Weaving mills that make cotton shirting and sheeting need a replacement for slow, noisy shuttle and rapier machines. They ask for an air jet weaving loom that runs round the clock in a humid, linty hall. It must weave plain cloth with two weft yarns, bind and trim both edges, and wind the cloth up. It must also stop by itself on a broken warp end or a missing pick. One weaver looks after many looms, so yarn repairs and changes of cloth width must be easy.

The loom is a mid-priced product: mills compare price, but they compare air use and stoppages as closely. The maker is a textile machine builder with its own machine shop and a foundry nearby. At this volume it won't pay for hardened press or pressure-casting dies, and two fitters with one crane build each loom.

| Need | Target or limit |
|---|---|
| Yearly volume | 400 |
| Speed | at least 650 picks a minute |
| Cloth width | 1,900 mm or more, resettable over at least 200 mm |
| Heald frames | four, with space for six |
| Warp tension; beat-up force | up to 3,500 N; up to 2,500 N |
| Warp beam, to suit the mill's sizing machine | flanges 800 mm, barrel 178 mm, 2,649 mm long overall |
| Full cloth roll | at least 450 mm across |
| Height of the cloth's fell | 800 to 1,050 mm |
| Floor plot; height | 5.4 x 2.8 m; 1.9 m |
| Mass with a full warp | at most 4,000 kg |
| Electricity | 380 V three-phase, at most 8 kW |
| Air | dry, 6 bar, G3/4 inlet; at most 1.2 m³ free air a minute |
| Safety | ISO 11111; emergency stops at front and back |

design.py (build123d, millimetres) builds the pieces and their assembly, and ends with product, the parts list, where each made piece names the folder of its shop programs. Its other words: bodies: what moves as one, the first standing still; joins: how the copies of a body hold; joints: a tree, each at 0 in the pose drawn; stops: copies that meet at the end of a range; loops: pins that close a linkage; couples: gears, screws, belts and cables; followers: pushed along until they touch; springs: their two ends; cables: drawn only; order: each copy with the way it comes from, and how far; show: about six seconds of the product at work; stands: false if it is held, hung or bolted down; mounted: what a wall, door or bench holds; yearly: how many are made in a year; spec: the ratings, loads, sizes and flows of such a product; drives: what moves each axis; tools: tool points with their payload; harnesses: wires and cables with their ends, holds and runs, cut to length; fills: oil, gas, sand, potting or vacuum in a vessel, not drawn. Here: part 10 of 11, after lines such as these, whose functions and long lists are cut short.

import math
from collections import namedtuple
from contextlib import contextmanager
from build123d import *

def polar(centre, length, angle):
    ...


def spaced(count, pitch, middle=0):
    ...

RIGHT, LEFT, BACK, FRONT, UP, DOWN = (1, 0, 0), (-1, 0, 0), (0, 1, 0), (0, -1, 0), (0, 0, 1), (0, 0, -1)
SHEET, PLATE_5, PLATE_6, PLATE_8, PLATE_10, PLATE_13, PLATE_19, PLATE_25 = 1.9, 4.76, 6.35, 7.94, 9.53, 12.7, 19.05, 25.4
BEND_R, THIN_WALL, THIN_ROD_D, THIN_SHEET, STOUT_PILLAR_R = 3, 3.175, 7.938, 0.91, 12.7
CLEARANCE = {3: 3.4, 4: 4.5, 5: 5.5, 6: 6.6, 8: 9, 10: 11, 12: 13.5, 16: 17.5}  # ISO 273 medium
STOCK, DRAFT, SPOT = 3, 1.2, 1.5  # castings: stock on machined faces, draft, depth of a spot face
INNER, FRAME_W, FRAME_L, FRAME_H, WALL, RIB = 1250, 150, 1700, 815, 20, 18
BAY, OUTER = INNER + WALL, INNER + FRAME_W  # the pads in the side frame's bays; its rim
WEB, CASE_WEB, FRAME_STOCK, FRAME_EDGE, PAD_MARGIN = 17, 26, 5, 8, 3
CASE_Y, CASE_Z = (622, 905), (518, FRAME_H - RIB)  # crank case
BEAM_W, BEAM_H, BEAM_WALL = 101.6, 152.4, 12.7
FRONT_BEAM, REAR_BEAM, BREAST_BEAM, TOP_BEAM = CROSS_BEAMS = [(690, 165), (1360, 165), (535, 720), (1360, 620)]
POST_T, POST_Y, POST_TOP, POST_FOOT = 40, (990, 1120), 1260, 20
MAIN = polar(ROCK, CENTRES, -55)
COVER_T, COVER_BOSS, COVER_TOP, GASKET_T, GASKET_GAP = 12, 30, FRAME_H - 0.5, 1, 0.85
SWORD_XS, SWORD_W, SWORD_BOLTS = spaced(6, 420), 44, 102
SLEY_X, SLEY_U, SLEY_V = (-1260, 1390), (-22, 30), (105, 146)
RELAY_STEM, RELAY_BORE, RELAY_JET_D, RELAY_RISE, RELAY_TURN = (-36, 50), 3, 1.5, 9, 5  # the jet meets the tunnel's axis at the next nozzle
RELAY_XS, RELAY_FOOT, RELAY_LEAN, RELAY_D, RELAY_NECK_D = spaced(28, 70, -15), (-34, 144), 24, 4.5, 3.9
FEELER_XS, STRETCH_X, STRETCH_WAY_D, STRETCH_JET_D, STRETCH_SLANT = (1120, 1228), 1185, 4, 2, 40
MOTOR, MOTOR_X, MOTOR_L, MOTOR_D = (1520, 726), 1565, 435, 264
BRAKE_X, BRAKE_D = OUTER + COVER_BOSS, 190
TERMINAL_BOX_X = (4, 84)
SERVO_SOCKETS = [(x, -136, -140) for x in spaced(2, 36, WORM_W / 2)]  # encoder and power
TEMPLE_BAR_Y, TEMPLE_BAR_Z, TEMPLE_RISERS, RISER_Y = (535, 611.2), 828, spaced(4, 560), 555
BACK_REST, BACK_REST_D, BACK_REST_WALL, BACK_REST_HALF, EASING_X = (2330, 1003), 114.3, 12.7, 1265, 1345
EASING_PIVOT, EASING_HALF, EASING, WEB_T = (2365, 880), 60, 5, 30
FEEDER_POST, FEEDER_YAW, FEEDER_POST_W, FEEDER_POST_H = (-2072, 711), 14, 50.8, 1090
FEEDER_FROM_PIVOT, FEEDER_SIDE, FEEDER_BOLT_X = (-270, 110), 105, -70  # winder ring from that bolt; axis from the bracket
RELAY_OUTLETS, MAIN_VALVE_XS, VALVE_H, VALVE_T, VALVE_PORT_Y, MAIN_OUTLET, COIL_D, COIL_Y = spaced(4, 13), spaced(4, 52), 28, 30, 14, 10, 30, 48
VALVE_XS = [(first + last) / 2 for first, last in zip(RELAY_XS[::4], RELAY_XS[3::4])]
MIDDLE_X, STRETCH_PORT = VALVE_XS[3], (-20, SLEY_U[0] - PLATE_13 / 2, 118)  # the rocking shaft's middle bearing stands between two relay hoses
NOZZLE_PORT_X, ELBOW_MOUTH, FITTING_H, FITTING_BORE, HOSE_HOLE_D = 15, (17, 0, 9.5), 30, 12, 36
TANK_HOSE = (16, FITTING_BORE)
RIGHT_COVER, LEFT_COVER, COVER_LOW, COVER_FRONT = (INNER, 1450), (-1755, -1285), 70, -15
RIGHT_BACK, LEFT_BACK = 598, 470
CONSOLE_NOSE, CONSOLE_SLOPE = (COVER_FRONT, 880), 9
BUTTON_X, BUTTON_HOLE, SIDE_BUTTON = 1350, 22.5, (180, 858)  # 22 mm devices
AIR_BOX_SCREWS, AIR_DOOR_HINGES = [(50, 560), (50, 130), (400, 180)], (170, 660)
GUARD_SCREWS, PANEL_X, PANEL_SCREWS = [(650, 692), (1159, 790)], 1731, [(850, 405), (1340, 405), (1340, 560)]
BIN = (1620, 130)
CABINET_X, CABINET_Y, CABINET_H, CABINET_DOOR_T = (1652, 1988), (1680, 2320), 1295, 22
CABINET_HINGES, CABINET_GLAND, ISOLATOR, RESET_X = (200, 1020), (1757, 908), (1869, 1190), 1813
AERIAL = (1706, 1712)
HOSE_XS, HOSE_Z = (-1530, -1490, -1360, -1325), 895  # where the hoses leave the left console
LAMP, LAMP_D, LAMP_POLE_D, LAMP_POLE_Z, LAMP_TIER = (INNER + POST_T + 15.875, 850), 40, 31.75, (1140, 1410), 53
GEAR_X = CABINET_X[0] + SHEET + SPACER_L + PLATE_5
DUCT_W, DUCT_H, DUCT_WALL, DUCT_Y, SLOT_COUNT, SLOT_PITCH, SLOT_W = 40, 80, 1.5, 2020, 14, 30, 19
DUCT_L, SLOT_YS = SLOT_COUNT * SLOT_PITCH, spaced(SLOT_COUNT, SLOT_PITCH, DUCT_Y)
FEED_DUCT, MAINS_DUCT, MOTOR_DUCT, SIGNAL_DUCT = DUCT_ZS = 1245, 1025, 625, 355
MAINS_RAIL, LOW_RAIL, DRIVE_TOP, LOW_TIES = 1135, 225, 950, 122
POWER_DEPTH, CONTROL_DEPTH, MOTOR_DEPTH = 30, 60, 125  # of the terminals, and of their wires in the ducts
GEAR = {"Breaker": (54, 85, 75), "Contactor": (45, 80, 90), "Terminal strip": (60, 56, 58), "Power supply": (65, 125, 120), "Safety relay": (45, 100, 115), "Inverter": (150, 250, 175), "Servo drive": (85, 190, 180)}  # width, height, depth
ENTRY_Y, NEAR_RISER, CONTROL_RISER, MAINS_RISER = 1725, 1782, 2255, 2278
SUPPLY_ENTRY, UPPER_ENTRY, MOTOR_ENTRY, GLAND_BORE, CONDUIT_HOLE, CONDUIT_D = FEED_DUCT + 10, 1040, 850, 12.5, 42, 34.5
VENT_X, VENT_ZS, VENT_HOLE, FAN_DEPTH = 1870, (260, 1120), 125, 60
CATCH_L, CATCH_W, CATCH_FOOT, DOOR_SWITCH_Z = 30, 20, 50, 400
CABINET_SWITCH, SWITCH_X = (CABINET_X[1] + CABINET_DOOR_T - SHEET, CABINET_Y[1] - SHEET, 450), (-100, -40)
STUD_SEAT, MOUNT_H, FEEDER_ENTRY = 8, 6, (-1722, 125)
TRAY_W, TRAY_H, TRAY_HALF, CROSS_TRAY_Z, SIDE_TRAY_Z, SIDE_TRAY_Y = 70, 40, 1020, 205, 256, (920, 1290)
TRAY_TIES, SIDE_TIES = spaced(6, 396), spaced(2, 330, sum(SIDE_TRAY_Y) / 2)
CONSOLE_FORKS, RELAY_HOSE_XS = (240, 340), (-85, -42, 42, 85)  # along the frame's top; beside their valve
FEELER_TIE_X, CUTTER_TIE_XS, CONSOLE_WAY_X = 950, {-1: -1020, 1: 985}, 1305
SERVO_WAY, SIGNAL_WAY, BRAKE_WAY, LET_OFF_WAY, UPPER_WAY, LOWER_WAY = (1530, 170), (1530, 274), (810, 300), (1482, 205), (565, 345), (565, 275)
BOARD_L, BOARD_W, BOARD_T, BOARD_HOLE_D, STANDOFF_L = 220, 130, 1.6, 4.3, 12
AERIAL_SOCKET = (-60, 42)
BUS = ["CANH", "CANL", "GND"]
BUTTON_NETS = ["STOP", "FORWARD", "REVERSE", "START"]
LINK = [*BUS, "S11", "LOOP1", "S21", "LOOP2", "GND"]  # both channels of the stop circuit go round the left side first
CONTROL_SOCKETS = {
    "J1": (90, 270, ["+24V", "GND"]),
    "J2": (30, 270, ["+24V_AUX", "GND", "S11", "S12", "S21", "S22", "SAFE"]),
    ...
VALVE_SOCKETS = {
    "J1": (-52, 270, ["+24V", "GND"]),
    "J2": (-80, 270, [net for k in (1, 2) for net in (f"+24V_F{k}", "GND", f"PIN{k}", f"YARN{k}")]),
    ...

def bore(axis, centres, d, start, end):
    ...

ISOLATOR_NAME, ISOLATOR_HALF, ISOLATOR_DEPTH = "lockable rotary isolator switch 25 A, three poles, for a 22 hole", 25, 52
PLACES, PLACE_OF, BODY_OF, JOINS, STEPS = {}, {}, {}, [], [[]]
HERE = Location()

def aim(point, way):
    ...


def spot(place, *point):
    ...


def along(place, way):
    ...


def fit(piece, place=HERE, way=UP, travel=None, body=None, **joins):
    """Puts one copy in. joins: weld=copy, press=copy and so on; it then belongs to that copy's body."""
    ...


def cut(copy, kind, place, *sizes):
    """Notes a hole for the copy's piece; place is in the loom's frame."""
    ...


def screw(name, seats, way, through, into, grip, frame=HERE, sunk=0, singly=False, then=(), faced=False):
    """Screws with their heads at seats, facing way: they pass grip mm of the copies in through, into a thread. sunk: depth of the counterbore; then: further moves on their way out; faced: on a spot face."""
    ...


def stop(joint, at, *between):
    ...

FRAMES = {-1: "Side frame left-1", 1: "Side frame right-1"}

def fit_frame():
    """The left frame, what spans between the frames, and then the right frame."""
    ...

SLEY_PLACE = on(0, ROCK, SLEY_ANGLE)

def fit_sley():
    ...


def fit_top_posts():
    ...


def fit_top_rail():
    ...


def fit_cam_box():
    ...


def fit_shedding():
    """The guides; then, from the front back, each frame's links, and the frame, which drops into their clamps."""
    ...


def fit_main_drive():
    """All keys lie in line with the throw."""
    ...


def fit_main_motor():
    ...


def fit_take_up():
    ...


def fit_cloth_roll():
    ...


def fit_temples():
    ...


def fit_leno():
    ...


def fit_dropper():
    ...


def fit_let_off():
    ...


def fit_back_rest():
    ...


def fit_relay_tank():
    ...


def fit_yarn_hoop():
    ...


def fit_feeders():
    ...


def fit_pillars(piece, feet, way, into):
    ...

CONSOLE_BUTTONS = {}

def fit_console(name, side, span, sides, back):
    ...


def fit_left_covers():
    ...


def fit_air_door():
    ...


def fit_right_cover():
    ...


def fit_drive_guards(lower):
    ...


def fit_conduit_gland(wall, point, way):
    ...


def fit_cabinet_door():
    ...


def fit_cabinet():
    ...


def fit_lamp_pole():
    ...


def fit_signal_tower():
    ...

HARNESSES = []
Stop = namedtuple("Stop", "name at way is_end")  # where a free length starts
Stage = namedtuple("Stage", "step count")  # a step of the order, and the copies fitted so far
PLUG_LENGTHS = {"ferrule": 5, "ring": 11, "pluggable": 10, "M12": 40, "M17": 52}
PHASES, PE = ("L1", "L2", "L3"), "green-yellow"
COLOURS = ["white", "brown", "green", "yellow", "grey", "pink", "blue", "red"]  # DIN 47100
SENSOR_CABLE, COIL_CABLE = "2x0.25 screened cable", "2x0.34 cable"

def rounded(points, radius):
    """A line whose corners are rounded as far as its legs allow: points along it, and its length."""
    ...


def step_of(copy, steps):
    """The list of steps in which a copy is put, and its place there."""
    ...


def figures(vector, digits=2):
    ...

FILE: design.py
class Harness:
    """Ends, holds and forks, the runs between them, and the wires that find their way along these."""

    def __init__(self, name, **more):
        self.words = {"name": name, **more, "ends": {}, "holds": {}, "runs": [], "wires": [], "cables": []}
        HARNESSES.append(self.words)

    def end(self, name, copy, by, at, out, place=HERE, row=None, **more):
        at, out = Vector(spot(place, *at)), Vector(along(place, out)).normalized()
        self.words["ends"][name] = {"by": by, "at": figures(at), "out": figures(out, 4), **({"on": copy} if copy else {}), **({"row": along(place, row)} if row else {}), **more}
        return Stop(name, at + out * PLUG_LENGTHS.get(by.split()[0], 0), out, True)

    def on(self, name, copy, by, at, out, **more):
        """An end in the copy's own coordinates."""
        return self.end(name, copy, by, at, out, PLACE_OF[copy], **more)

    def port(self, name, copy, at, out, bore=0, **more):
        """A hose's end. On a wide fitting it bears on the rim of the bore, and the hose stands in the middle."""
        more |= {"pins": {"1": spot(PLACE_OF[copy], *at)}} if bore else {}
        return self.on(name, copy, "fitting", (at[0], at[1] + bore / 2, at[2]), out, **more)

    def plug(self, board, ref):
        shift, edge, _ = SOCKETS[board][ref]
        place = PLACE_OF[board] * Pos(shift, 0, BOARD_T + 4) * Rot(0, 0, edge)
        self.words["ends"][ref] = {"board": board, "ref": ref, "out": along(place, RIGHT), "keyed": "coding keys", "fitted_in_place": True}
        return Stop(ref, Vector(spot(place, (BOARD_W if edge % 180 else BOARD_L) / 2 + PLUG_LENGTHS["pluggable"], 0, 0)), Vector(along(place, RIGHT)), True)

    def terminals(self, name, copy, up, pitch, depth=POWER_DEPTH, y=0, by="ferrule", **more):
        """A row of terminals in the top (1) or bottom (-1) face of a unit in the cabinet."""
        more |= {"pitch": pitch} if by == "ferrule" else {"keyed": "coding keys"}
        return self.on(name, copy, by, (depth, y, up * GEAR[copy.rpartition("-")[0]][1] / 2), (0, 0, up), row=BACK, **more)

    def stud(self, name, number, out, **more):
        place = PLACE_OF[f"Earth stud-{number}"]
        return self.end(name, f"Earth stud-{number}", "ring M6", spot(place, 0, 0, STUD_SEAT), out, row=along(place, UP), **more)

    def fork(self, at, way, **hold):
        """A loose breakout, or with by= or tie= a hold."""
        name, way = f"h{len(self.words['holds']) + 1}", Vector(way).normalized()
        self.words["holds"][name] = {**hold, "at": figures(at), "along": figures(way, 4)}
        return Stop(name, Vector(at), way, False)

    def gland(self, copy, z=6, **more):
        return self.fork(spot(PLACE_OF[copy], 0, 0, z), along(PLACE_OF[copy], UP), by=copy, **more)

    def mount(self, wall, point, normal, way, d):
        """A tie mount, pushed into a wall as soon as that is there, under a bundle of diameter d."""
        place = Location(Plane(point, way, normal))
        cut(wall, "hole", place, CLEARANCE[6], 0.5, 10)
        mount, (steps, index) = fit("Tie mount", place, normal, 10, press=wall), next(step_of(wall, STEPS[0]))
        steps.insert(index + 1, STEPS[0].pop())
        return self.fork(spot(place, 0, 0, MOUNT_H + d / 2), way, tie=mount)

    def bridge(self, sheet, point, normal, way, d, thickness=PLATE_5):
        """A tie through two holes of a plate or web."""
        place = Location(Plane(point, way, normal))
        for y in spaced(2, 12):
            cut(sheet, "hole", place * Pos(0, y, 0), CLEARANCE[5], 0, thickness)
        return self.fork(spot(place, 0, 0, d / 2 + 0.5), way, tie=sheet)

    def run(self, *via, bend=60, slack=0, **more):
        """From stop to stop round the corners between them; a run leaves each stop straight."""
        stops = [k for k, item in enumerate(via) if isinstance(item, Stop)]
        words = [via[0].name]
        for a, b in zip(stops, stops[1:]):
            line = [via[a].at, *map(Vector, via[a + 1 : b]), via[b].at]
            leads = []
            for stop, target in ((via[a], line[1]), (via[b], line[-2])):
                gap = target - stop.at
                way = stop.way if stop.is_end or gap.dot(stop.way) >= 0 else -stop.way
                leads.append([stop.at + way * min(bend, gap.length / 3.5)] if gap.get_angle(way) > 2 else [])
            through, length = rounded([line[0], *leads[0], *line[1:-1], *leads[1], line[-1]], bend)
            words += [math.ceil(round(length + slack, 1)), *(figures(point, 1) for point in through), via[b].name]
        self.words["runs"].append({"via": words, **more})

    def duct(self, z, depth, drops, shut=(), lead=-14, lane=0, bend=14, dressed=True):
        """Runs along a wiring duct, with a fork for each end, so far (lead) from the slot that it leaves by; returns the first and last fork.
        shut: the first (0) or last (-1) slot, where the harness goes no further."""
        x, slot_of = GEAR_X + depth, [min(SLOT_YS, key=lambda y: abs(y - end.at.Y)) for end in drops]
        slots = sorted(set(slot_of))
        forks = [self.fork((x, slot + lead, z + lane), BACK) for slot in slots if slot not in [slots[k] for k in shut]]
        for end, slot in zip(drops, slot_of):
            self.run(min(forks, key=lambda fork: abs(fork.at.Y - lead - slot)), (x, end.at.Y, z + lane), end, bend=bend, dressed=dressed)
        if len(forks) > 1:
            self.run(*forks, **{"in": f"Wiring duct-{DUCT_ZS.index(z) + 1}"})
        return forks[0], forks[-1]

    def wires(self, nets, first, second, size, amps):
        """Side by side, from the pins named onward."""
        (a, i), (b, j) = (name.split(".") for name in (first, second))
        self.words["wires"] += [[net, f"{a}.{int(i) + k}", f"{b}.{int(j) + k}", size, amps] for k, net in enumerate(nets)]

    def cable(self, kind, first, second, nets=(), amps=0, colours=COLOURS, **more):
        """Its cores take the first end's pins from the one named onward, and all of the second's."""
        first, _, pin = first.partition(".")
        cores = [[net, str(int(pin or 1) + k), str(k + 1), PE if net == "PE" else colours[k], amps[k] if isinstance(amps, list) else amps * (net != "PE")] for k, net in enumerate(nets)]
        self.words["cables"].append({"kind": kind, "from": first, "to": second, **({"cores": cores} if cores else {}), **more})

    def lead(self, kind, board, first, second, count, amps):
        """A cable from so many pins of a board's socket."""
        ref, pin = first.split(".")
        self.cable(kind, first, second, SOCKETS[board][ref][2][int(pin) - 1 :][:count], amps)


@contextmanager
def wiring(stage, finish):
    """The harnesses inside are laid at one stage of the order. What lies on pieces that come later is closed at the finish."""
    count, later = len(HARNESSES), list(PLACE_OF)[stage.count : finish.count]
    yield
    for harness in HARNESSES[count:]:
        harness.setdefault("after", stage.step["put"][-1])
        for words in [*harness["ends"].values(), *harness["holds"].values()]:
            if any(words.get(key) in later for key in ("on", "board", "by", "tie")):
                words.setdefault("after", finish.step["put"][-1])


ON_BENCH, IN_CABINET = {"after": "Safety relay-1"}, {"after": "@mounting plate"}  # the plate is wired before it takes the drives
CONTROL, VALVES, GEAR_PLATE = "Control board-1", "Valve board-1", "Mounting plate-1"
SOCKETS = {CONTROL: CONTROL_SOCKETS, VALVES: VALVE_SOCKETS}
TRAY_YS = [beam[0] + BEAM_W / 2 + TRAY_W / 2 for beam in (FRONT_BEAM, REAR_BEAM)]
SIDE_TRAY_X = INNER - TRAY_W / 2


def phases(stage):
    return [f"{phase}_{stage}" for phase in PHASES]


def riser(loom, y, heights, d):
    return [loom.bridge(GEAR_PLATE, (GEAR_X, y, z), RIGHT, UP, d) for z in heights]


def fit_trays():
    for side in (-1, 1):
        place = Pos(side * INNER, sum(SIDE_TRAY_Y) / 2, SIDE_TRAY_Z) * Rot(0, 0, side * 90)
        screw("Button screw M6x12", [(x, SHEET, TRAY_H + 14) for x in spaced(2, 320)], BACK, fit("Side tray", place, (-side, 0, 0)), FRAMES[side], SHEET, place)
    for side, point, d in ((-1, LET_OFF_WAY, 50), (-1, UPPER_WAY, 50), (-1, LOWER_WAY, 50), (1, UPPER_WAY, 30), (1, BRAKE_WAY, 30)):
        cut(FRAMES[side], "hole", aim((side * INNER, *point), (side, 0, 0)), d, 2 * WALL, 0)


def wire_mains():
    """Terminals, isolator, three breakers. The first feeds the drives through both contactors, the others a power supply each."""
    x, heavy, light = GEAR_X + POWER_DEPTH, "4 mm2 black", "2.5 mm2 black"
    loom = Harness("Mains supply")
    strip, gland = loom.terminals("X1", "Terminal strip-1", 1, 6, y=SLOT_PITCH / 2 - 3), loom.gland("Cabinet gland-5")
    loom.run(loom.end("mill", None, "open", (x, CABINET_Y[1] + 70, SUPPLY_ENTRY), FRONT), gland, (x, strip.at.Y, SUPPLY_ENTRY), strip, bend=45)
    loom.cable("4x4 cable 600 V", "mill", "X1", [*PHASES, "PE"], 15, ["brown", "black", "grey"])

    loom = Harness("Breaker feed", **ON_BENCH)
    tops = [loom.terminals(f"Q{k}", f"Breaker-{k}", 1, 18) for k in (1, 2, 3)] + [loom.terminals(f"K{k}", f"Contactor-{k}", 1, 13) for k in (1, 2)]
    isolator = loom.end("Q0", "Isolator body-1", "ferrule", (ISOLATOR[0], CABINET_Y[0] + 38, ISOLATOR[1] + ISOLATOR_HALF), UP, row=RIGHT, pitch=13, **IN_CABINET)
    loom.run(isolator, (ISOLATOR[0], isolator.at.Y, FEED_DUCT + 15), (x, isolator.at.Y, FEED_DUCT), loom.duct(FEED_DUCT, POWER_DEPTH, tops, [-1])[0], bend=30, dressed=True, cover="ties")
    loom.wires(phases("ON"), "Q0.1", "Q1.1", heavy, 15)
    loom.wires(phases("ON"), "Q1.1", "Q2.1", heavy, 1.2)
    loom.wires(phases("ON"), "Q2.1", "Q3.1", heavy, 0.6)
    loom.wires(phases("K1"), "K1.1", "K2.1", heavy, 13)

    loom = Harness("Drive feed", **ON_BENCH)
    ends = [loom.terminals(f"Q{k}", f"Breaker-{k}", -1, 18) for k in (1, 2, 3)] + [loom.terminals(f"K{k}", f"Contactor-{k}", -1, 13) for k in (1, 2)]
    ends += [loom.terminals(name, "Terminal strip-1", -1, 6, y=y) for name, y in zip(("PE", "X1"), spaced(2, SLOT_PITCH))]
    ends += [loom.terminals(name, copy, 1, 10, after=copy) for name, copy in (("T1", "Inverter-1"), ("T2", "Servo drive-1"), ("T3", "Servo drive-2"))]
    near, far = loom.duct(MAINS_DUCT, POWER_DEPTH, ends)
    mouth = loom.fork((x, NEAR_RISER, MAINS_DUCT), BACK)
    isolator = loom.end("Q0", "Isolator body-1", "ferrule", (ISOLATOR[0], CABINET_Y[0] + 38, ISOLATOR[1] - ISOLATOR_HALF), DOWN, row=RIGHT, pitch=13, **IN_CABINET)
    stud = loom.stud("shell", 2, DOWN, **IN_CABINET)
    loom.run(near, mouth)
    loom.run(mouth, (x, 1755, MAINS_DUCT), (ISOLATOR[0], isolator.at.Y, MAINS_DUCT), isolator, bend=25, dressed=True, cover="ties")
    loom.run(mouth, (x, 1745, MAINS_DUCT), (stud.at.X, stud.at.Y, MAINS_DUCT), stud, bend=25, dressed=True)
    supplies = [loom.terminals(f"G{k}", f"Power supply-{k}", -1, 10) for k in (1, 2)]
    ties = [loom.bridge(GEAR_PLATE, (GEAR_X, end.at.Y + 45, LOW_TIES), RIGHT, BACK, d) for end, d in zip(supplies, (12, 9))]
    loom.run(far, (x, MAINS_RISER, MAINS_DUCT), *riser(loom, MAINS_RISER, (920, 700, 480, 260), 12), (ties[0].at.X, MAINS_RISER - 12, LOW_TIES), *ties, bend=30, dressed=True)
    for tie, end in zip(ties, supplies):
        loom.run(tie, (tie.at.X, end.at.Y + 30, LOW_TIES), (x, end.at.Y, LOW_TIES), end, bend=16, dressed=True)
    loom.wires(PHASES, "X1.1", "Q0.1", heavy, 15)
    loom.wires(phases("Q1"), "Q1.1", "K1.1", heavy, 13)
    for first, second, size, amps in (("K2", "T1", heavy, 13), ("T1", "T2", light, 4), ("T2", "T3", light, 2)):
        loom.wires(phases("K2"), f"{first}.1", f"{second}.1", size, amps)
    for k in (1, 2):
        loom.wires(phases(f"Q{k + 1}"), f"Q{k + 1}.1", f"G{k}.1", light, 0.6)
    for first, second, size in (("PE.1", "shell.1", 4), ("PE.2", "T1.4", 4), ("PE.3", "T2.4", 2.5), ("PE.4", "T3.4", 2.5), ("PE.5", "G1.4", 2.5), ("G1.4", "G2.4", 2.5)):
        loom.wires(["PE"], first, second, f"{size} mm2 {PE}", 0)


def wire_control():
    """The safety relay lets both contactors in while its two loops are closed, once the reset button is pressed, and only if both have dropped out before."""
    x, wire = GEAR_X + CONTROL_DEPTH, "0.75 mm2 blue"
    loom = Harness("Cabinet control", **ON_BENCH)
    ends = [loom.plug(CONTROL, ref) for ref in ("J1", "J2", "J3")] + [loom.terminals("G1", "Power supply-1", 1, 10, CONTROL_DEPTH), loom.terminals("KS", "Safety relay-1", 1, 3.5, CONTROL_DEPTH)]
    _, low = loom.duct(SIGNAL_DUCT, CONTROL_DEPTH, ends, [0])
    near, high = loom.duct(MAINS_DUCT, CONTROL_DEPTH, [loom.terminals(f"K{k}", f"Contactor-{k}", -1, 9, CONTROL_DEPTH) for k in (1, 2)], lead=14)
    reset = loom.end("reset", "Inch button-1", "ferrule", spot(PLACE_OF["Inch button-1"], 0, 0, -42), BACK, row=RIGHT, pitch=4, after="Filter fan-1")
    loom.run(near, (x, NEAR_RISER, MAINS_DUCT), (x + 15, NEAR_RISER, MAINS_DUCT + 60), (RESET_X, NEAR_RISER - 10, reset.at.Z), reset, bend=20, dressed=True, cover="sleeve")
    mouth = loom.fork((x, SLOT_YS[-1], SIGNAL_DUCT), BACK)
    fan = loom.on("fan", "Filter fan-1", "lead", (1 - VENT_HOLE / 2, 12 - FAN_DEPTH, 50), LEFT, row=BACK, pitch=3, after="Filter fan-1")
    ties = riser(loom, CONTROL_RISER, (510, 670, 880), 8.5)
    loom.run(low, mouth, (x, CONTROL_RISER, SIGNAL_DUCT), *ties, (x, CONTROL_RISER, MAINS_DUCT), high, bend=25, dressed=True)
    loom.run(mouth, (x, fan.at.Y, SIGNAL_DUCT), (x + 25, fan.at.Y, fan.at.Z), fan, bend=20, dressed=True, cover="sleeve")
    door = loom.on("door", "Cabinet switch-1", "ferrule", (SWITCH_X[0], -12, 0), LEFT, row=UP, pitch=5, **IN_CABINET)
    clip = loom.fork((x + 70, CABINET_SWITCH[1] - 3.5, door.at.Z), RIGHT, by="tape", on="Cabinet shell-1", **IN_CABINET)
    loom.run(mouth, (x, CONTROL_RISER, SIGNAL_DUCT), (x + 25, clip.at.Y, door.at.Z), clip, door, bend=20, dressed=True, cover="sleeve")
    rear = loom.end("rear", "Emergency stop-1", "ferrule", spot(PLACE_OF["Emergency stop-1"], 0, 0, -42), FRONT, row=UP, pitch=4, after="Filter fan-1")
    loom.run(ties[-1], (ties[-1].at.X, CONTROL_RISER, rear.at.Z), (x + 70, CONTROL_RISER - 20, rear.at.Z), (rear.at.X, CONTROL_RISER - 20, rear.at.Z), rear, bend=20, dressed=True, cover="sleeve")
    loom.wires(CONTROL_SOCKETS["J1"][2], "G1.1", "J1.1", "1.5 mm2 blue", 5)
    contacts = {"S12": 1, "S22": 3}  # both channels come back through the door switch and the rear emergency stop
    for pin, net in enumerate(CONTROL_SOCKETS["J2"][2], 1):
        if net in contacts:
            loom.wires([net], f"J2.{pin}", f"door.{contacts[net]}", wire, 0.05)
            loom.wires([f"{net}_SHUT"], f"door.{contacts[net] + 1}", f"rear.{contacts[net]}", wire, 0.05)
            loom.wires([f"{net}_FREE"], f"rear.{contacts[net] + 1}", f"KS.{pin}", wire, 0.05)
        else:
            loom.wires([net], f"J2.{pin}", f"KS.{pin}", wire, 0.6)
    loom.wires(CONTROL_SOCKETS["J3"][2], "J3.1", "fan.1", wire, 0.3)
    for net, first, second in (("COIL1", "KS.8", "K1.1"), ("COIL2", "KS.9", "K2.1"), ("GND", "KS.10", "K2.2"), ("GND", "K2.2", "K1.2"), ("S33", "KS.11", "reset.1"), ("RESTART", "reset.2", "K1.3"), ("MIRROR", "K1.4", "K2.3"), ("S34", "K2.4", "KS.12")):
        loom.wires([net], first, second, wire, 0.25)

    loom = Harness("Drive bus", after="Servo drive-2")
    drives = [loom.terminals(name, copy, -1, 0, CONTROL_DEPTH, SLOT_PITCH, "pluggable 3.81 3") for name, copy in (("T1", "Inverter-1"), ("T2", "Servo drive-1"), ("T3", "Servo drive-2"))]
    loom.duct(MOTOR_DUCT, CONTROL_DEPTH, [loom.plug(CONTROL, "J8"), *drives], [0, -1])
    for run in loom.words["runs"]:
        run["cover"] = "twisted"
    for first, second in (("J8", "T1"), ("T1", "T2"), ("T2", "T3")):
        loom.wires(BUS, f"{first}.1", f"{second}.1", "0.34 mm2 violet", 0.05)

    loom = Harness("Aerial lead")
    socket = Stop("J11", Vector(spot(PLACE_OF[CONTROL], *AERIAL_SOCKET, 25)), Vector(RIGHT), True)
    loom.words["ends"]["J11"] = {"board": CONTROL, "ref": "J11", "by": "SMA"}
    foot, (x, z) = loom.on("aerial", "Aerial-1", "lead", (0, -15, 4), FRONT), CABINET_GLAND
    loom.run(foot, (AERIAL[0], 1668, foot.at.Z), (1768, 1672, 1140), (x, 1620, z + 60), (x, 1620, z), (x, 1765, z), (x + 20, 1765, socket.at.Z + 45), (x + 30, socket.at.Y, socket.at.Z), socket, bend=28)
    loom.cable("RG174 coax", "aerial", "J11", d=2.8)


def wire_motors():
    x = GEAR_X + MOTOR_DEPTH
    loom = Harness("Main motor cable")
    inverter, gland = loom.terminals("T1", "Inverter-1", -1, 10, MOTOR_DEPTH, -SLOT_PITCH), loom.gland("Cabinet gland-4")
    motor = loom.on("M1", "Main motor-1", "lead", (sum(TERMINAL_BOX_X) / 2, MOTOR_D / 2 + 18, 0), BACK, row=UP, pitch=3)
    loom.run(inverter, (x, inverter.at.Y, MOTOR_DUCT), (x, ENTRY_Y, MOTOR_DUCT), (x, ENTRY_Y, MOTOR_ENTRY), gland, (1490, ENTRY_Y, MOTOR_ENTRY), (1490, 1880, MOTOR_ENTRY - 30), (motor.at.X, 1880, motor.at.Z), motor, bend=65)
    loom.cable("4x2.5 screened cable", "T1", "M1", ["U1", "V1", "W1", "PE"], 9, ["brown", "black", "grey"])

    loom = Harness("Servo cables")
    x, y, floor = GEAR_X + POWER_DEPTH, TRAY_YS[1], CROSS_TRAY_Z + SHEET
    drops = [loom.terminals(f"T{k + 1}{part}", f"Servo drive-{k}", -1, 0, CONTROL_DEPTH, at, by) for k in (1, 2) for part, at, by in (("power", 5 - SLOT_PITCH, "pluggable 5.08 4"), ("encoder", 5, "pluggable 3.81 6"))]
    first, _ = loom.duct(MOTOR_DUCT, POWER_DEPTH, drops, [-1], -48, -6, 53, False)
    cell = loom.plug(CONTROL, "J10")
    fork = loom.fork((x, cell.at.Y - 32, first.at.Z), BACK)
    loom.run(fork, (x, cell.at.Y, first.at.Z), cell, bend=32)
    leaving, entering = loom.gland("Conduit gland-1", -12), loom.gland("Conduit gland-3", -12)
    loom.run(first, fork, (x, ENTRY_Y, MOTOR_DUCT), leaving, cover="ties")
    loom.run(leaving, (1470, ENTRY_Y, MOTOR_DUCT), (1470, ENTRY_Y, SERVO_WAY[1]), (1470, *SERVO_WAY), entering, bend=90, cover="conduit 29")
    ties = [loom.bridge("Cross tray-2", (at, y, floor), UP, RIGHT, 20) for at in TRAY_TIES[::-1]]
    loom.run(entering, ties[0], bend=90, cover="ties")
    loom.run(*ties, **{"in": "Cross tray-2"})
    loom.run(ties[0], (ties[0].at.X - 45, y, ties[0].at.Z), (ties[0].at.X - 45, y - 10, 280), (ties[0].at.X + 10, REAR_BEAM[0], 262), loom.stud("frame", 1, LEFT), bend=25, dressed=True)
    stud = loom.stud("shell", 3, LEFT)
    loom.run(leaving, (x - 15, ENTRY_Y, MOTOR_DUCT), (x - 15, stud.at.Y, stud.at.Z), stud, bend=25, dressed=True)
    loom.wires(["PE"], "shell.1", "frame.1", f"6 mm2 {PE}", 0)
    side = [loom.bridge("Side tray-1", (-SIDE_TRAY_X, at, SIDE_TRAY_Z + SHEET), UP, BACK, 13) for at in SIDE_TIES[::-1]]
    front = loom.bridge(FRAMES[-1], (-INNER, 800, 305), RIGHT, BACK, 15, CASE_WEB)
    rear = loom.fork((40 - INNER, LET_OFF_WAY[0] - 12, LET_OFF_WAY[1]), RIGHT)
    loom.run(ties[-1], (-1090, y, ties[-1].at.Z), (-1190, y + 5, 268), (-SIDE_TRAY_X, 1340, side[0].at.Z), *side, front)
    loom.run(ties[-1], rear)
    through = loom.fork((10 - INNER, UPPER_WAY[0] - 6, UPPER_WAY[1]), RIGHT)
    loom.run(front, (front.at.X, 750, 305), (-1170, 660, UPPER_WAY[1]), (-1170, through.at.Y, UPPER_WAY[1]), through)
    for k, fork in ((1, through), (2, rear)):
        for part, by, socket in zip(("encoder", "power"), ("M12 8", "M17 4"), SERVO_SOCKETS):
            end = loom.on(f"M{k + 1}{part}", f"Worm unit-{k}", by, socket, DOWN)
            loom.run(fork, (end.at.X, end.at.Y, fork.at.Z), end)
        loom.cable("4x0.75 screened cable", f"T{k + 1}power", f"M{k + 1}power", [f"{phase}{k + 1}" for phase in "UVW"] + ["PE"], 3, ["brown", "black", "grey"])
        loom.cable("6x0.25 screened cable", f"T{k + 1}encoder", f"M{k + 1}encoder", [f"{net}_M{k + 1}" for net in ("5V", "0V", "DATA_P", "DATA_N", "CLOCK_P", "CLOCK_N")], 0.1)
    tie = load_cell_lead(loom, -1)
    rim = loom.mount(FRAMES[-1], (-OUTER, FRAME_L - RIB / 2, 740), LEFT, BACK, 5)
    rib = loom.bridge(FRAMES[-1], (-INNER - WEB, 1380, 440), LEFT, UP, 5, WEB)
    loom.run(rear, (-1285, 1462, rear.at.Z), (-1285, 1380, rear.at.Z), rib, (rib.at.X, 1380, 620), (rim.at.X, 1600, 740), rim, tie, bend=35)
    loom.lead(SENSOR_CABLE, CONTROL, "J10.1", "cell", 2, 0.02)


def load_cell_lead(loom, side):
    """Down the horn of the back rest's bracket; returns the lower tie."""
    number, out = (side + 3) // 2, (side, 0, 0)
    cell = loom.on("cell", f"Load cell-{number}", "lead", (side * 27, -15, 0), out)
    upper, lower = (loom.bridge(f"Back rest bracket-{number}", (side * (EASING_X + WEB_T / 2), *point), out, way, 5, WEB_T) for point, way in (((2082, 870), (0, 1, 2)), ((2030, 825), (0, 3, 1))))
    loom.run(cell, cell.at + cell.way * 32, cell.at + (side * 32, -12, -48), upper, lower, bend=35)
    return lower


def button_ends(loom, side):
    """The contact blocks under one console, from the front backward; each one's wires join a run along the frame's top, and let the console be lifted."""
    forks = []
    for name, copy in sorted(CONSOLE_BUTTONS[side].items(), key=lambda button: spot(PLACE_OF[button[1]])[1]):
        block = Vector(spot(PLACE_OF[copy], 0, 0, -34))
        sideways = abs(along(PLACE_OF[copy], UP)[0]) > 0.5
        out = Vector(LEFT) if sideways else Vector(along(Rot(CONSOLE_SLOPE, 0, 0), BACK))
        end = loom.end(name, copy, "ferrule", block + out * (8 if sideways else 10), out, row=UP if sideways else RIGHT, pitch=4)
        y = min(y for y in CONSOLE_FORKS if y > end.at.Y + 25)
        if not forks or forks[-1].at.Y != y:
            forks.append(loom.bridge(FRAMES[side], (side * BUTTON_X, y, FRAME_H), UP, BACK, 9, 2 * RIB) if y == CONSOLE_FORKS[-1] else loom.fork((side * BUTTON_X, y, FRAME_H + 10), BACK))
        loom.run(end, end.at + out * 55, forks[-1].at + Vector(FRONT) * 50, forks[-1], bend=14, dressed=True)
    loom.run(*forks, dressed=True)
    return forks[-1]


def button_wires(loom, board, ref):
    nets, wire = SOCKETS[board][ref][2], "0.5 mm2 blue"
    names = [net.lower() for net in BUTTON_NETS]
    for k, (before, name) in enumerate(zip([ref, *names], names)):
        loom.wires(nets[:1], f"{before}.1", f"{name}.1", wire, 0.01)
        loom.wires([nets[k + 1]], f"{ref}.{k + 2}", f"{name}.2", wire, 0.01)
    loom.wires(nets[5:], f"{ref}.6", "halt.1", wire, 0.05)


def cutter_lead(loom, side):
    """Down behind the temple bar to the breast beam."""
    end = loom.on("cutter", f"Cutter solenoid-{(side + 3) // 2}", "lead", (18, 0, -17.5), DOWN)
    tie = loom.mount("Breast beam-1", (CUTTER_TIE_XS[side], BREAST_BEAM[0] + BEAM_W / 2, 700), BACK, UP, 8)
    bar = loom.fork((end.at.X + side * 8, TEMPLE_BAR_Y[1] + 3, TEMPLE_BAR_Z + PLATE_25 / 2), UP, by="tape", on="Temple bar-1")
    loom.run(end, (end.at.X, end.at.Y, 897), (bar.at.X, bar.at.Y, 878), bar, tie, bend=25)
    return tie


def wire_right_side():
    """From the control board to the brake, the right console, cutter and feelers, and on to the valve board with its own supply."""
    loom = Harness("Loom signals")
    x, y, floor = GEAR_X + POWER_DEPTH, TRAY_YS[0], CROSS_TRAY_Z + SHEET
    drops = [loom.plug(CONTROL, ref) for ref in ("J4", "J5", "J6", "J7")] + [loom.terminals("G2", "Power supply-2", 1, 10, POWER_DEPTH - 8, 7)]
    first, _ = loom.duct(SIGNAL_DUCT, POWER_DEPTH - 8, drops, [], -40, -4, 40, False)
    leaving, entering = loom.gland("Conduit gland-2", -12), loom.gland("Conduit gland-4", -12)
    loom.run(first, (first.at.X, ENTRY_Y, SIGNAL_DUCT), leaving)
    loom.run(leaving, (1535, ENTRY_Y, SIGNAL_DUCT), (1500, *SIGNAL_WAY), entering, bend=100, cover="conduit 29")
    side = [loom.bridge("Side tray-2", (SIDE_TRAY_X, at, SIDE_TRAY_Z + SHEET), UP, BACK, 20) for at in SIDE_TIES[::-1]]
    loom.run(entering, (1185, *SIGNAL_WAY), *side, bend=70, cover="ties")
    ties = [loom.bridge("Cross tray-1", (at, y, floor), UP, RIGHT, 15) for at in TRAY_TIES[::-1]]
    loom.run(side[-1], (SIDE_TRAY_X, 860, side[-1].at.Z), (1150, y, 235), ties[0], bend=70, cover="ties")
    loom.run(*ties, **{"in": "Cross tray-1"})

    brake = loom.end("brake", "Brake magnet-1", "lead", (BRAKE_X + 16, MAIN[0], MAIN[1] - BRAKE_D / 2), DOWN)
    pillar = loom.fork((1370, PANEL_SCREWS[0][0] - STOUT_PILLAR_R - 3.5, PANEL_SCREWS[0][1]), RIGHT, tie="Panel pillar-1", after="Panel pillar-1")
    loom.run(side[-1], (SIDE_TRAY_X, 900, side[-1].at.Z), (1205, *BRAKE_WAY), (1305, *BRAKE_WAY), (1320, pillar.at.Y, pillar.at.Z), pillar, (brake.at.X, pillar.at.Y, pillar.at.Z), brake, bend=30)
    loom.lead("2x0.75 cable", CONTROL, "J6.1", "brake", 2, 2.5)

    inner, outer = loom.bridge(FRAMES[1], (INNER, 700, 290), LEFT, BACK, 9, CASE_WEB), loom.bridge(FRAMES[1], (INNER + WEB, 520, 600), RIGHT, UP, 9, WEB)
    loom.run(side[-1], (SIDE_TRAY_X, 790, side[-1].at.Z), inner, (inner.at.X, 660, 290), (1205, *UPPER_WAY), (1310, *UPPER_WAY), (1310, 505, 375), (outer.at.X, 520, 480), outer, (outer.at.X, 520, 700), (1422, 520, 760), (1422, 500, 840), (BUTTON_X, 440, 830), button_ends(loom, 1), bend=30, cover="sleeve")
    button_wires(loom, CONTROL, "J5")

    beam = cutter_lead(loom, 1)
    loom.run(ties[0], (ties[0].at.X - 60, y, ties[0].at.Z), (950, 720, 340), (beam.at.X, 660, 450), (beam.at.X, 650, 570), beam, bend=40, cover="ties")
    loom.lead(COIL_CABLE, CONTROL, "J6.3", "cutter", 2, 1)
    sley = loom.mount("Sley-1", spot(SLEY_PLACE, FEELER_TIE_X, SLEY_U[0] + 8, SLEY_V[0]), along(SLEY_PLACE, DOWN), RIGHT, 7)
    sword = loom.mount("Sley-1", spot(SLEY_PLACE, SWORD_XS[-1] + 40, SLEY_U[0], 118), along(SLEY_PLACE, FRONT), RIGHT, 7)
    for k, at in enumerate(FEELER_XS, 1):
        feeler = loom.on(f"feeler{k}", f"Weft feeler-{k}", "lead", (0, SLEY_U[0] - 3, 118), DOWN)
        spare = [spot(SLEY_PLACE, at + 45, SLEY_U[0] - 12, v) for v in (78, 116)] * (k == 1)  # a loop in the nearer lead
        loom.run(feeler, spot(SLEY_PLACE, at, SLEY_U[0] - 3, 84), *spare, sword, bend=30)
        loom.lead("3x0.14 robot cable", CONTROL, f"J7.{3 * k - 2}", feeler.name, 3, 0.03)
    loom.run(sword, sley, (FEELER_TIE_X - 60, 680, sley.at.Z), (FEELER_TIE_X - 20, 625, 810), beam, bend=45)

    fork = loom.fork((-1730, 300, 270), BACK)
    pillar = loom.fork((-1480, AIR_BOX_SCREWS[2][0], AIR_BOX_SCREWS[2][1] + STOUT_PILLAR_R + 7.5), RIGHT, tie="Air box pillar-3", after="Air box pillar-3")
    loom.run(ties[-1], (-1050, y, ties[-1].at.Z), (-1190, y, 275), (-1175, LOWER_WAY[0] + 11, LOWER_WAY[1]), (-1365, LOWER_WAY[0] + 11, LOWER_WAY[1]), (-1365, pillar.at.Y, pillar.at.Z), pillar, (-1560, pillar.at.Y, pillar.at.Z), (-1640, 355, 240), (-1730, 355, 270), fork, bend=55)
    for ref in ("J1", "J3"):
        plug = loom.plug(VALVES, ref)
        loom.run(fork, (plug.at.X, plug.at.Y, fork.at.Z), plug)
    loom.cable("2x2.5 cable", "G2", "J1", VALVE_SOCKETS["J1"][2], 10, ["brown", "blue"])
    loom.cable("8x0.25 screened twisted pair cable", "J4", "J3", LINK, 0.05)


def wire_left_side():
    """From the valve board to the valves, the left cutter, the encoder, the feeders, the left console and the door's interlock."""
    coil = lambda loom, name, copy: loom.on(name, copy, "lead", (0, COIL_Y, -COIL_D / 2), DOWN)
    loom = Harness("Relay valves")
    y, z = TRAY_YS[0] - 20, CROSS_TRAY_Z + SHEET + 10
    forks = []
    for k, copy in enumerate([*(f"Relay valve-{k + 1}" for k in range(len(VALVE_XS))), "Air valve-1"]):
        end = coil(loom, f"Y{k + 1}", copy)
        forks.append(loom.fork((end.at.X - 90, y, z), RIGHT) if k < len(VALVE_XS) else loom.bridge("Cross tray-1", (TRAY_HALF - 120, y + 5, z - 10), UP, RIGHT, 5))
        loom.run(forks[-1], (forks[-1].at.X + 40, y, z), (forks[-1].at.X + 45, y, 330), (end.at.X, end.at.Y, 420), end, bend=35)
        loom.lead(COIL_CABLE, VALVES, f"J4.{2 * k + 1}", end.name, 2, 0.4)
    last = loom.fork((20 - TRAY_HALF, y, z), RIGHT)
    loom.run(*forks[::-1], last, **{"in": "Cross tray-1"})
    beam = cutter_lead(loom, -1)
    loom.run(last, (last.at.X + 35, y, z), (last.at.X + 35, y, 320), (beam.at.X, 660, 450), (beam.at.X, 650, 570), beam, bend=30)
    loom.lead(COIL_CABLE, VALVES, "J5.1", "cutter", 2, 1)
    pillar = loom.fork((-1480, AIR_BOX_SCREWS[2][0] - STOUT_PILLAR_R - 10, AIR_BOX_SCREWS[2][1]), RIGHT, tie="Air box pillar-3")
    fork = loom.fork((-1660, 272, 300), RIGHT)
    loom.run(last, (-1040, y, z), (-1140, y + 5, 280), (-1150, LOWER_WAY[0] - 10, LOWER_WAY[1]), (-1335, LOWER_WAY[0] - 10, LOWER_WAY[1]), (-1335, pillar.at.Y - 8, 250), pillar, fork, bend=50, cover="ties")
    for ref in ("J4", "J5"):
        plug = loom.plug(VALVES, ref)
        loom.run(fork, (plug.at.X, plug.at.Y, fork.at.Z), plug, bend=42)
    encoder = loom.end("encoder", "Encoder case-1", "lead", (-BRAKE_X - 16, *polar(MAIN, 50, 225)), (0, -1, -1))
    rib = loom.mount(FRAMES[-1], (-OUTER, CASE_Y[0] - RIB / 2, 330), LEFT, (0, 1, 1), 6)
    cover = loom.mount("Case cover left-1", (-OUTER - COVER_T - SPOT, 730, CASE_Z[0] - RIB / 2), LEFT, (0, 2, 1), 6)
    loom.run(encoder, cover, rib, (-1385, 490, 175), (-1385, pillar.at.Y, 145), pillar, bend=40)
    loom.lead("5x0.25 screened cable", VALVES, "J5.3", "encoder", 5, 0.05)

    loom = Harness("Main valves")
    plug = loom.plug(VALVES, "J8")
    ends = [coil(loom, f"Y{k + 9}", f"Air valve-{k + 2}") for k in range(len(MAIN_VALVE_XS))]
    fork = loom.fork((plug.at.X, plug.at.Y, plug.at.Z + 40), UP)
    loom.run(plug, fork)
    for k, end in enumerate(ends):
        loom.run(fork, end, bend=35)
        loom.lead(COIL_CABLE, VALVES, f"J8.{2 * k + 1}", end.name, 2, 0.4)

    loom = Harness("Left console")
    plug, door = loom.plug(VALVES, "J6"), loom.plug(VALVES, "J7")
    y, z = polar(AIR_BOX_SCREWS[0], STOUT_PILLAR_R + 5, 90)
    ties = [loom.fork((x, y, z), RIGHT, tie="Air box pillar-1") for x in (-1660, -1530, -1440)]
    for end in (plug, door):
        loom.run(end, (end.at.X, end.at.Y, z), (end.at.X + 15, y, z), ties[0], bend=28)
    top = button_ends(loom, -1)
    mount = loom.bridge(FRAMES[-1], (-CONSOLE_WAY_X, 160, FRAME_H), UP, BACK, 9, 2 * RIB)
    cut(FRAMES[-1], "hole", Pos(mount.at.X, y, FRAME_H), 20, 0, 2 * RIB)
    loom.run(*ties, (mount.at.X, y, z), (mount.at.X, y, FRAME_H + 28), mount, (mount.at.X, 380, top.at.Z), (-BUTTON_X, 380, top.at.Z), top, bend=22, cover="sleeve")
    switch = loom.on("door", "Door switch-1", "lead", (-12, 18, 20), UP)
    rim = loom.mount(FRAMES[-1], (-OUTER, RIB / 2 + 3, DOOR_SWITCH_Z + 90), LEFT, UP, 6)
    loom.run(ties[1], (-1465, y, z), (rim.at.X, rim.at.Y, z - 8), rim, switch, bend=35)
    button_wires(loom, VALVES, "J6")
    loom.lead("4x0.34 cable", VALVES, "J7.1", "door", 4, 0.05)

    loom = Harness("Feeders")
    plug, gland, stand = loom.plug(VALVES, "J2"), loom.gland("Cabinet gland-1"), PLACE_OF["Feeder post-1"]
    post = lambda z: ("Feeder post-1", spot(stand, -FEEDER_POST_W / 2, 0, z), along(stand, LEFT), UP)
    ties = [loom.mount(*post(930), 7), *(loom.bridge(*post(z), 14, FEEDER_POST_W) for z in (660, 260))]
    loom.run(*ties, spot(stand, -FEEDER_POST_W / 2 - 12, 0, 120), spot(stand, -40, 110, 60), (FEEDER_ENTRY[0], 720, 60), gland, (FEEDER_ENTRY[0], plug.at.Y, FEEDER_ENTRY[1]), plug)
    for k, tie in zip((1, 2), ties):
        place = PLACE_OF[f"Feeder body-{k}"]
        end = loom.on(f"feeder{k}", f"Feeder body-{k}", "M12 4", (FEEDER_BOLT_X, FEEDER_SIDE, 0), BACK)
        loom.run(end, spot(place, FEEDER_BOLT_X, FEEDER_SIDE + 72, 0), spot(place, 190, FEEDER_SIDE + 30, -10), tie, bend=30)
        loom.lead("4x0.75 cable", VALVES, f"J2.{4 * k - 3}", end.name, 4, [4, 4, 0.02, 0.02])


def wire_lamp():
    """The conduit over the drive guard, to the signal tower and the warp stop motion; the right load cell shares its gland."""
    loom = Harness("Lamp and warp stop")
    plug, gland = loom.plug(CONTROL, "J9"), loom.gland("Cabinet gland-3")
    ties = riser(loom, NEAR_RISER, (555, 670, 785, 900), 12)
    loom.run(plug, (plug.at.X, NEAR_RISER, plug.at.Z), *ties, (ties[0].at.X, NEAR_RISER, 940), (1700, ENTRY_Y, 985), (1700, ENTRY_Y, UPPER_ENTRY), gland, bend=40)
    outside = loom.fork((CABINET_X[0] - 34, ENTRY_Y, UPPER_ENTRY), RIGHT)
    post = loom.mount("Top post right-1", (INNER + POST_T / 2, POST_Y[1], 990), BACK, UP, 8)
    fork = loom.fork((1275, 1250, 935), (1, 2, 0))
    loom.run(gland, outside)
    loom.run(outside, (1560, ENTRY_Y, UPPER_ENTRY), (1535, 1640, 915), (1480, 1520, 1025), (1400, 1400, 915), fork, cover="conduit 14")
    box = loom.on("dropper", "Dropper box-1", "lead", (-22, -24, -14), FRONT)
    loom.run(fork, (1255, 1210, 935), (1209, 1250, 1015), box, bend=25)
    lamp = loom.end("tower", "Lamp body-1", "M12 5", (*LAMP, LAMP_POLE_Z[1] + 22), DOWN, fitted_in_place=True)
    loom.run(fork, (1260, 1200, 935), (post.at.X, post.at.Y, 930), post, (post.at.X, post.at.Y, 1040), (LAMP[0], post.at.Y, 1080), (LAMP[0], LAMP[1] + 8, 1070), (LAMP[0], LAMP[1] + 8, 1290), lamp, bend=25)
    tie = load_cell_lead(loom, 1)
    loom.run(outside, (1570, ENTRY_Y, UPPER_ENTRY), (1450, 1800, 800), (tie.at.X, 1930, 795), tie, bend=35)
    loom.lead("5x0.34 cable", CONTROL, "J9.1", "tower", 5, 0.2)
    loom.lead("3x0.34 cable", CONTROL, "J9.6", "dropper", 3, 0.05)
    loom.lead(SENSOR_CABLE, CONTROL, "J9.9", "cell", 2, 0.02)

def hose(name, first, second, *corners, size=(6, 4), colour="black", grommet=None, **more):
    """A hose between two ports (copy, point, way); with a grommet, the corners are a list for each side of it."""
    loom = Harness(name)
    later = {"after": "@yarn hoop"} if grommet else {}
    start, end = loom.port("a", *first), loom.port("b", *second, **later)
    loom.run(start, *([*corners[0], loom.gland(grommet, 0, **later), *corners[1]] if grommet else corners), end, **more)
    loom.cable(f"{colour} PU hose {size[0]}x{size[1]}", "a", "b", d=size[0])


fitting = lambda k: (f"Tank fitting-{k}", (0, 0, FITTING_H), UP, FITTING_BORE)
valve = lambda k: (f"Air valve-{k}", (MAIN_OUTLET, VALVE_PORT_Y, VALVE_H), UP)
elbow = lambda k: (f"Elbow fitting-{k}", ELBOW_MOUTH, RIGHT)


def pipe_sley():
    (x, y, _), (_, *port) = spot(PLACE_OF["Tank fitting-4"]), spot(PLACE_OF["Tank fitting-1"])
    hose("Relay tank hose", fitting(4), fitting(1), (x, y, port[1]), (x, *port), size=TANK_HOSE, colour="blue", bend=75)
    for k, x in enumerate(RELAY_XS):  # in front of the rocking shaft; each is pushed over its nozzle's barb
        group, outlet = divmod(k, len(RELAY_OUTLETS))
        wide = VALVE_XS[group] + RELAY_HOSE_XS[outlet]
        hose(f"Relay hose {k + 1}", (f"Relay valve-{group + 1}", (RELAY_OUTLETS[outlet], VALVE_PORT_Y, VALVE_H), UP), (f"Relay nozzle-{k + 1}", (0, 0, RELAY_STEM[0]), DOWN), (wide, 612, 670), (wide, 618, 775), colour="blue", bend=90)
    x = STRETCH_X + STRETCH_PORT[0]
    hose("Stretch hose", valve(1), elbow(3), (x + 20, 612, 680), (x + 10, 630, 875), colour="blue", bend=50)


def pipe_main_nozzles():
    hose("Main tank hose", fitting(3), fitting(2), size=TANK_HOSE, colour="blue")
    for k, (colour, nozzle, bow) in enumerate((("black", 4, [(-1530, 560, HOSE_Z), (-1700, 630, 930)]), ("black", 5, [(-1490, 620, HOSE_Z)]), ("blue", 2, [(-1360, 550, HOSE_Z), (-1320, 640, 1075), (-1262, 775, 1070)]), ("black", 1, [(-1325, 540, HOSE_Z), (-1325, 630, 1025), (-1300, 760, 1010)]))):
        start = spot(PLACE_OF[f"Air valve-{k + 2}"], *valve(0)[1])
        hose(f"Nozzle hose {k + 1}", valve(k + 2), elbow(nozzle), [(start[0], start[1], HOSE_Z - 10 * k), (HOSE_XS[k], 395 - 12 * k, HOSE_Z)], bow, colour=colour, grommet=f"Hose grommet-{k + 1}", bend=80)


def earth_door():
    loom = Harness("Door earth", after="Door seal-1")
    loom.run(loom.stud("shell", 4, DOWN), (1935, 1720, 660), (1950, 1760, 600), loom.stud("door", 5, UP), slack=10)
    loom.wires(["PE"], "shell.1", "door.1", f"4 mm2 {PE} flex", 0)


fit_frame()
fit_trays()
fit_relay_tank()
fit_sley()
fit_take_up()
fit_cloth_roll()
fit_temples()
BARE_FRAME = Stage(STEPS[0][-1], len(PLACE_OF))
fit_right_cover()
fit_main_drive()
PANEL_PILLARS = fit_pillars("Panel pillar", [(BAY, *p) for p in PANEL_SCREWS], RIGHT, FRAMES[1])
fit_cam_box()
fit_main_motor()
fit_top_posts()
fit_shedding()
fit_leno()
fit_let_off()
fit_drive_guards(PANEL_PILLARS)
fit_dropper()
fit_back_rest()
fit_top_rail()
fit_lamp_pole()
fit_left_covers()
fit_feeders()
fit_cabinet()
for point in (SERVO_WAY, SIGNAL_WAY):
    fit_conduit_gland(FRAMES[1], (INNER, *point), LEFT)
STILL_OPEN = Stage(STEPS[0][-1], len(PLACE_OF))
fit_air_door()
fit_console("right", 1, RIGHT_COVER, ("Right console inner side", "Right console outer side"), RIGHT_BACK)
fit_console("left", -1, LEFT_COVER, ("Left console side",) * 2, LEFT_BACK)
fit_yarn_hoop()
fit_signal_tower()
fit_cabinet_door()
with wiring(BARE_FRAME, STILL_OPEN):
    wire_right_side()
    pipe_sley()
with wiring(STILL_OPEN, STILL_OPEN):
    wire_mains()
    wire_control()
    wire_motors()
    wire_left_side()
    wire_lamp()
    pipe_main_nozzles()
    earth_door()
fit("Warp", way="wound")
fit("Cloth", way="threaded")
fit("Creel shroud", Pos(0, 0, CABINET_H + PLATE_6), UP, 400, rests="Creel base-1")
fit("Waste bin", Pos(*BIN, 0), FRONT, 500)
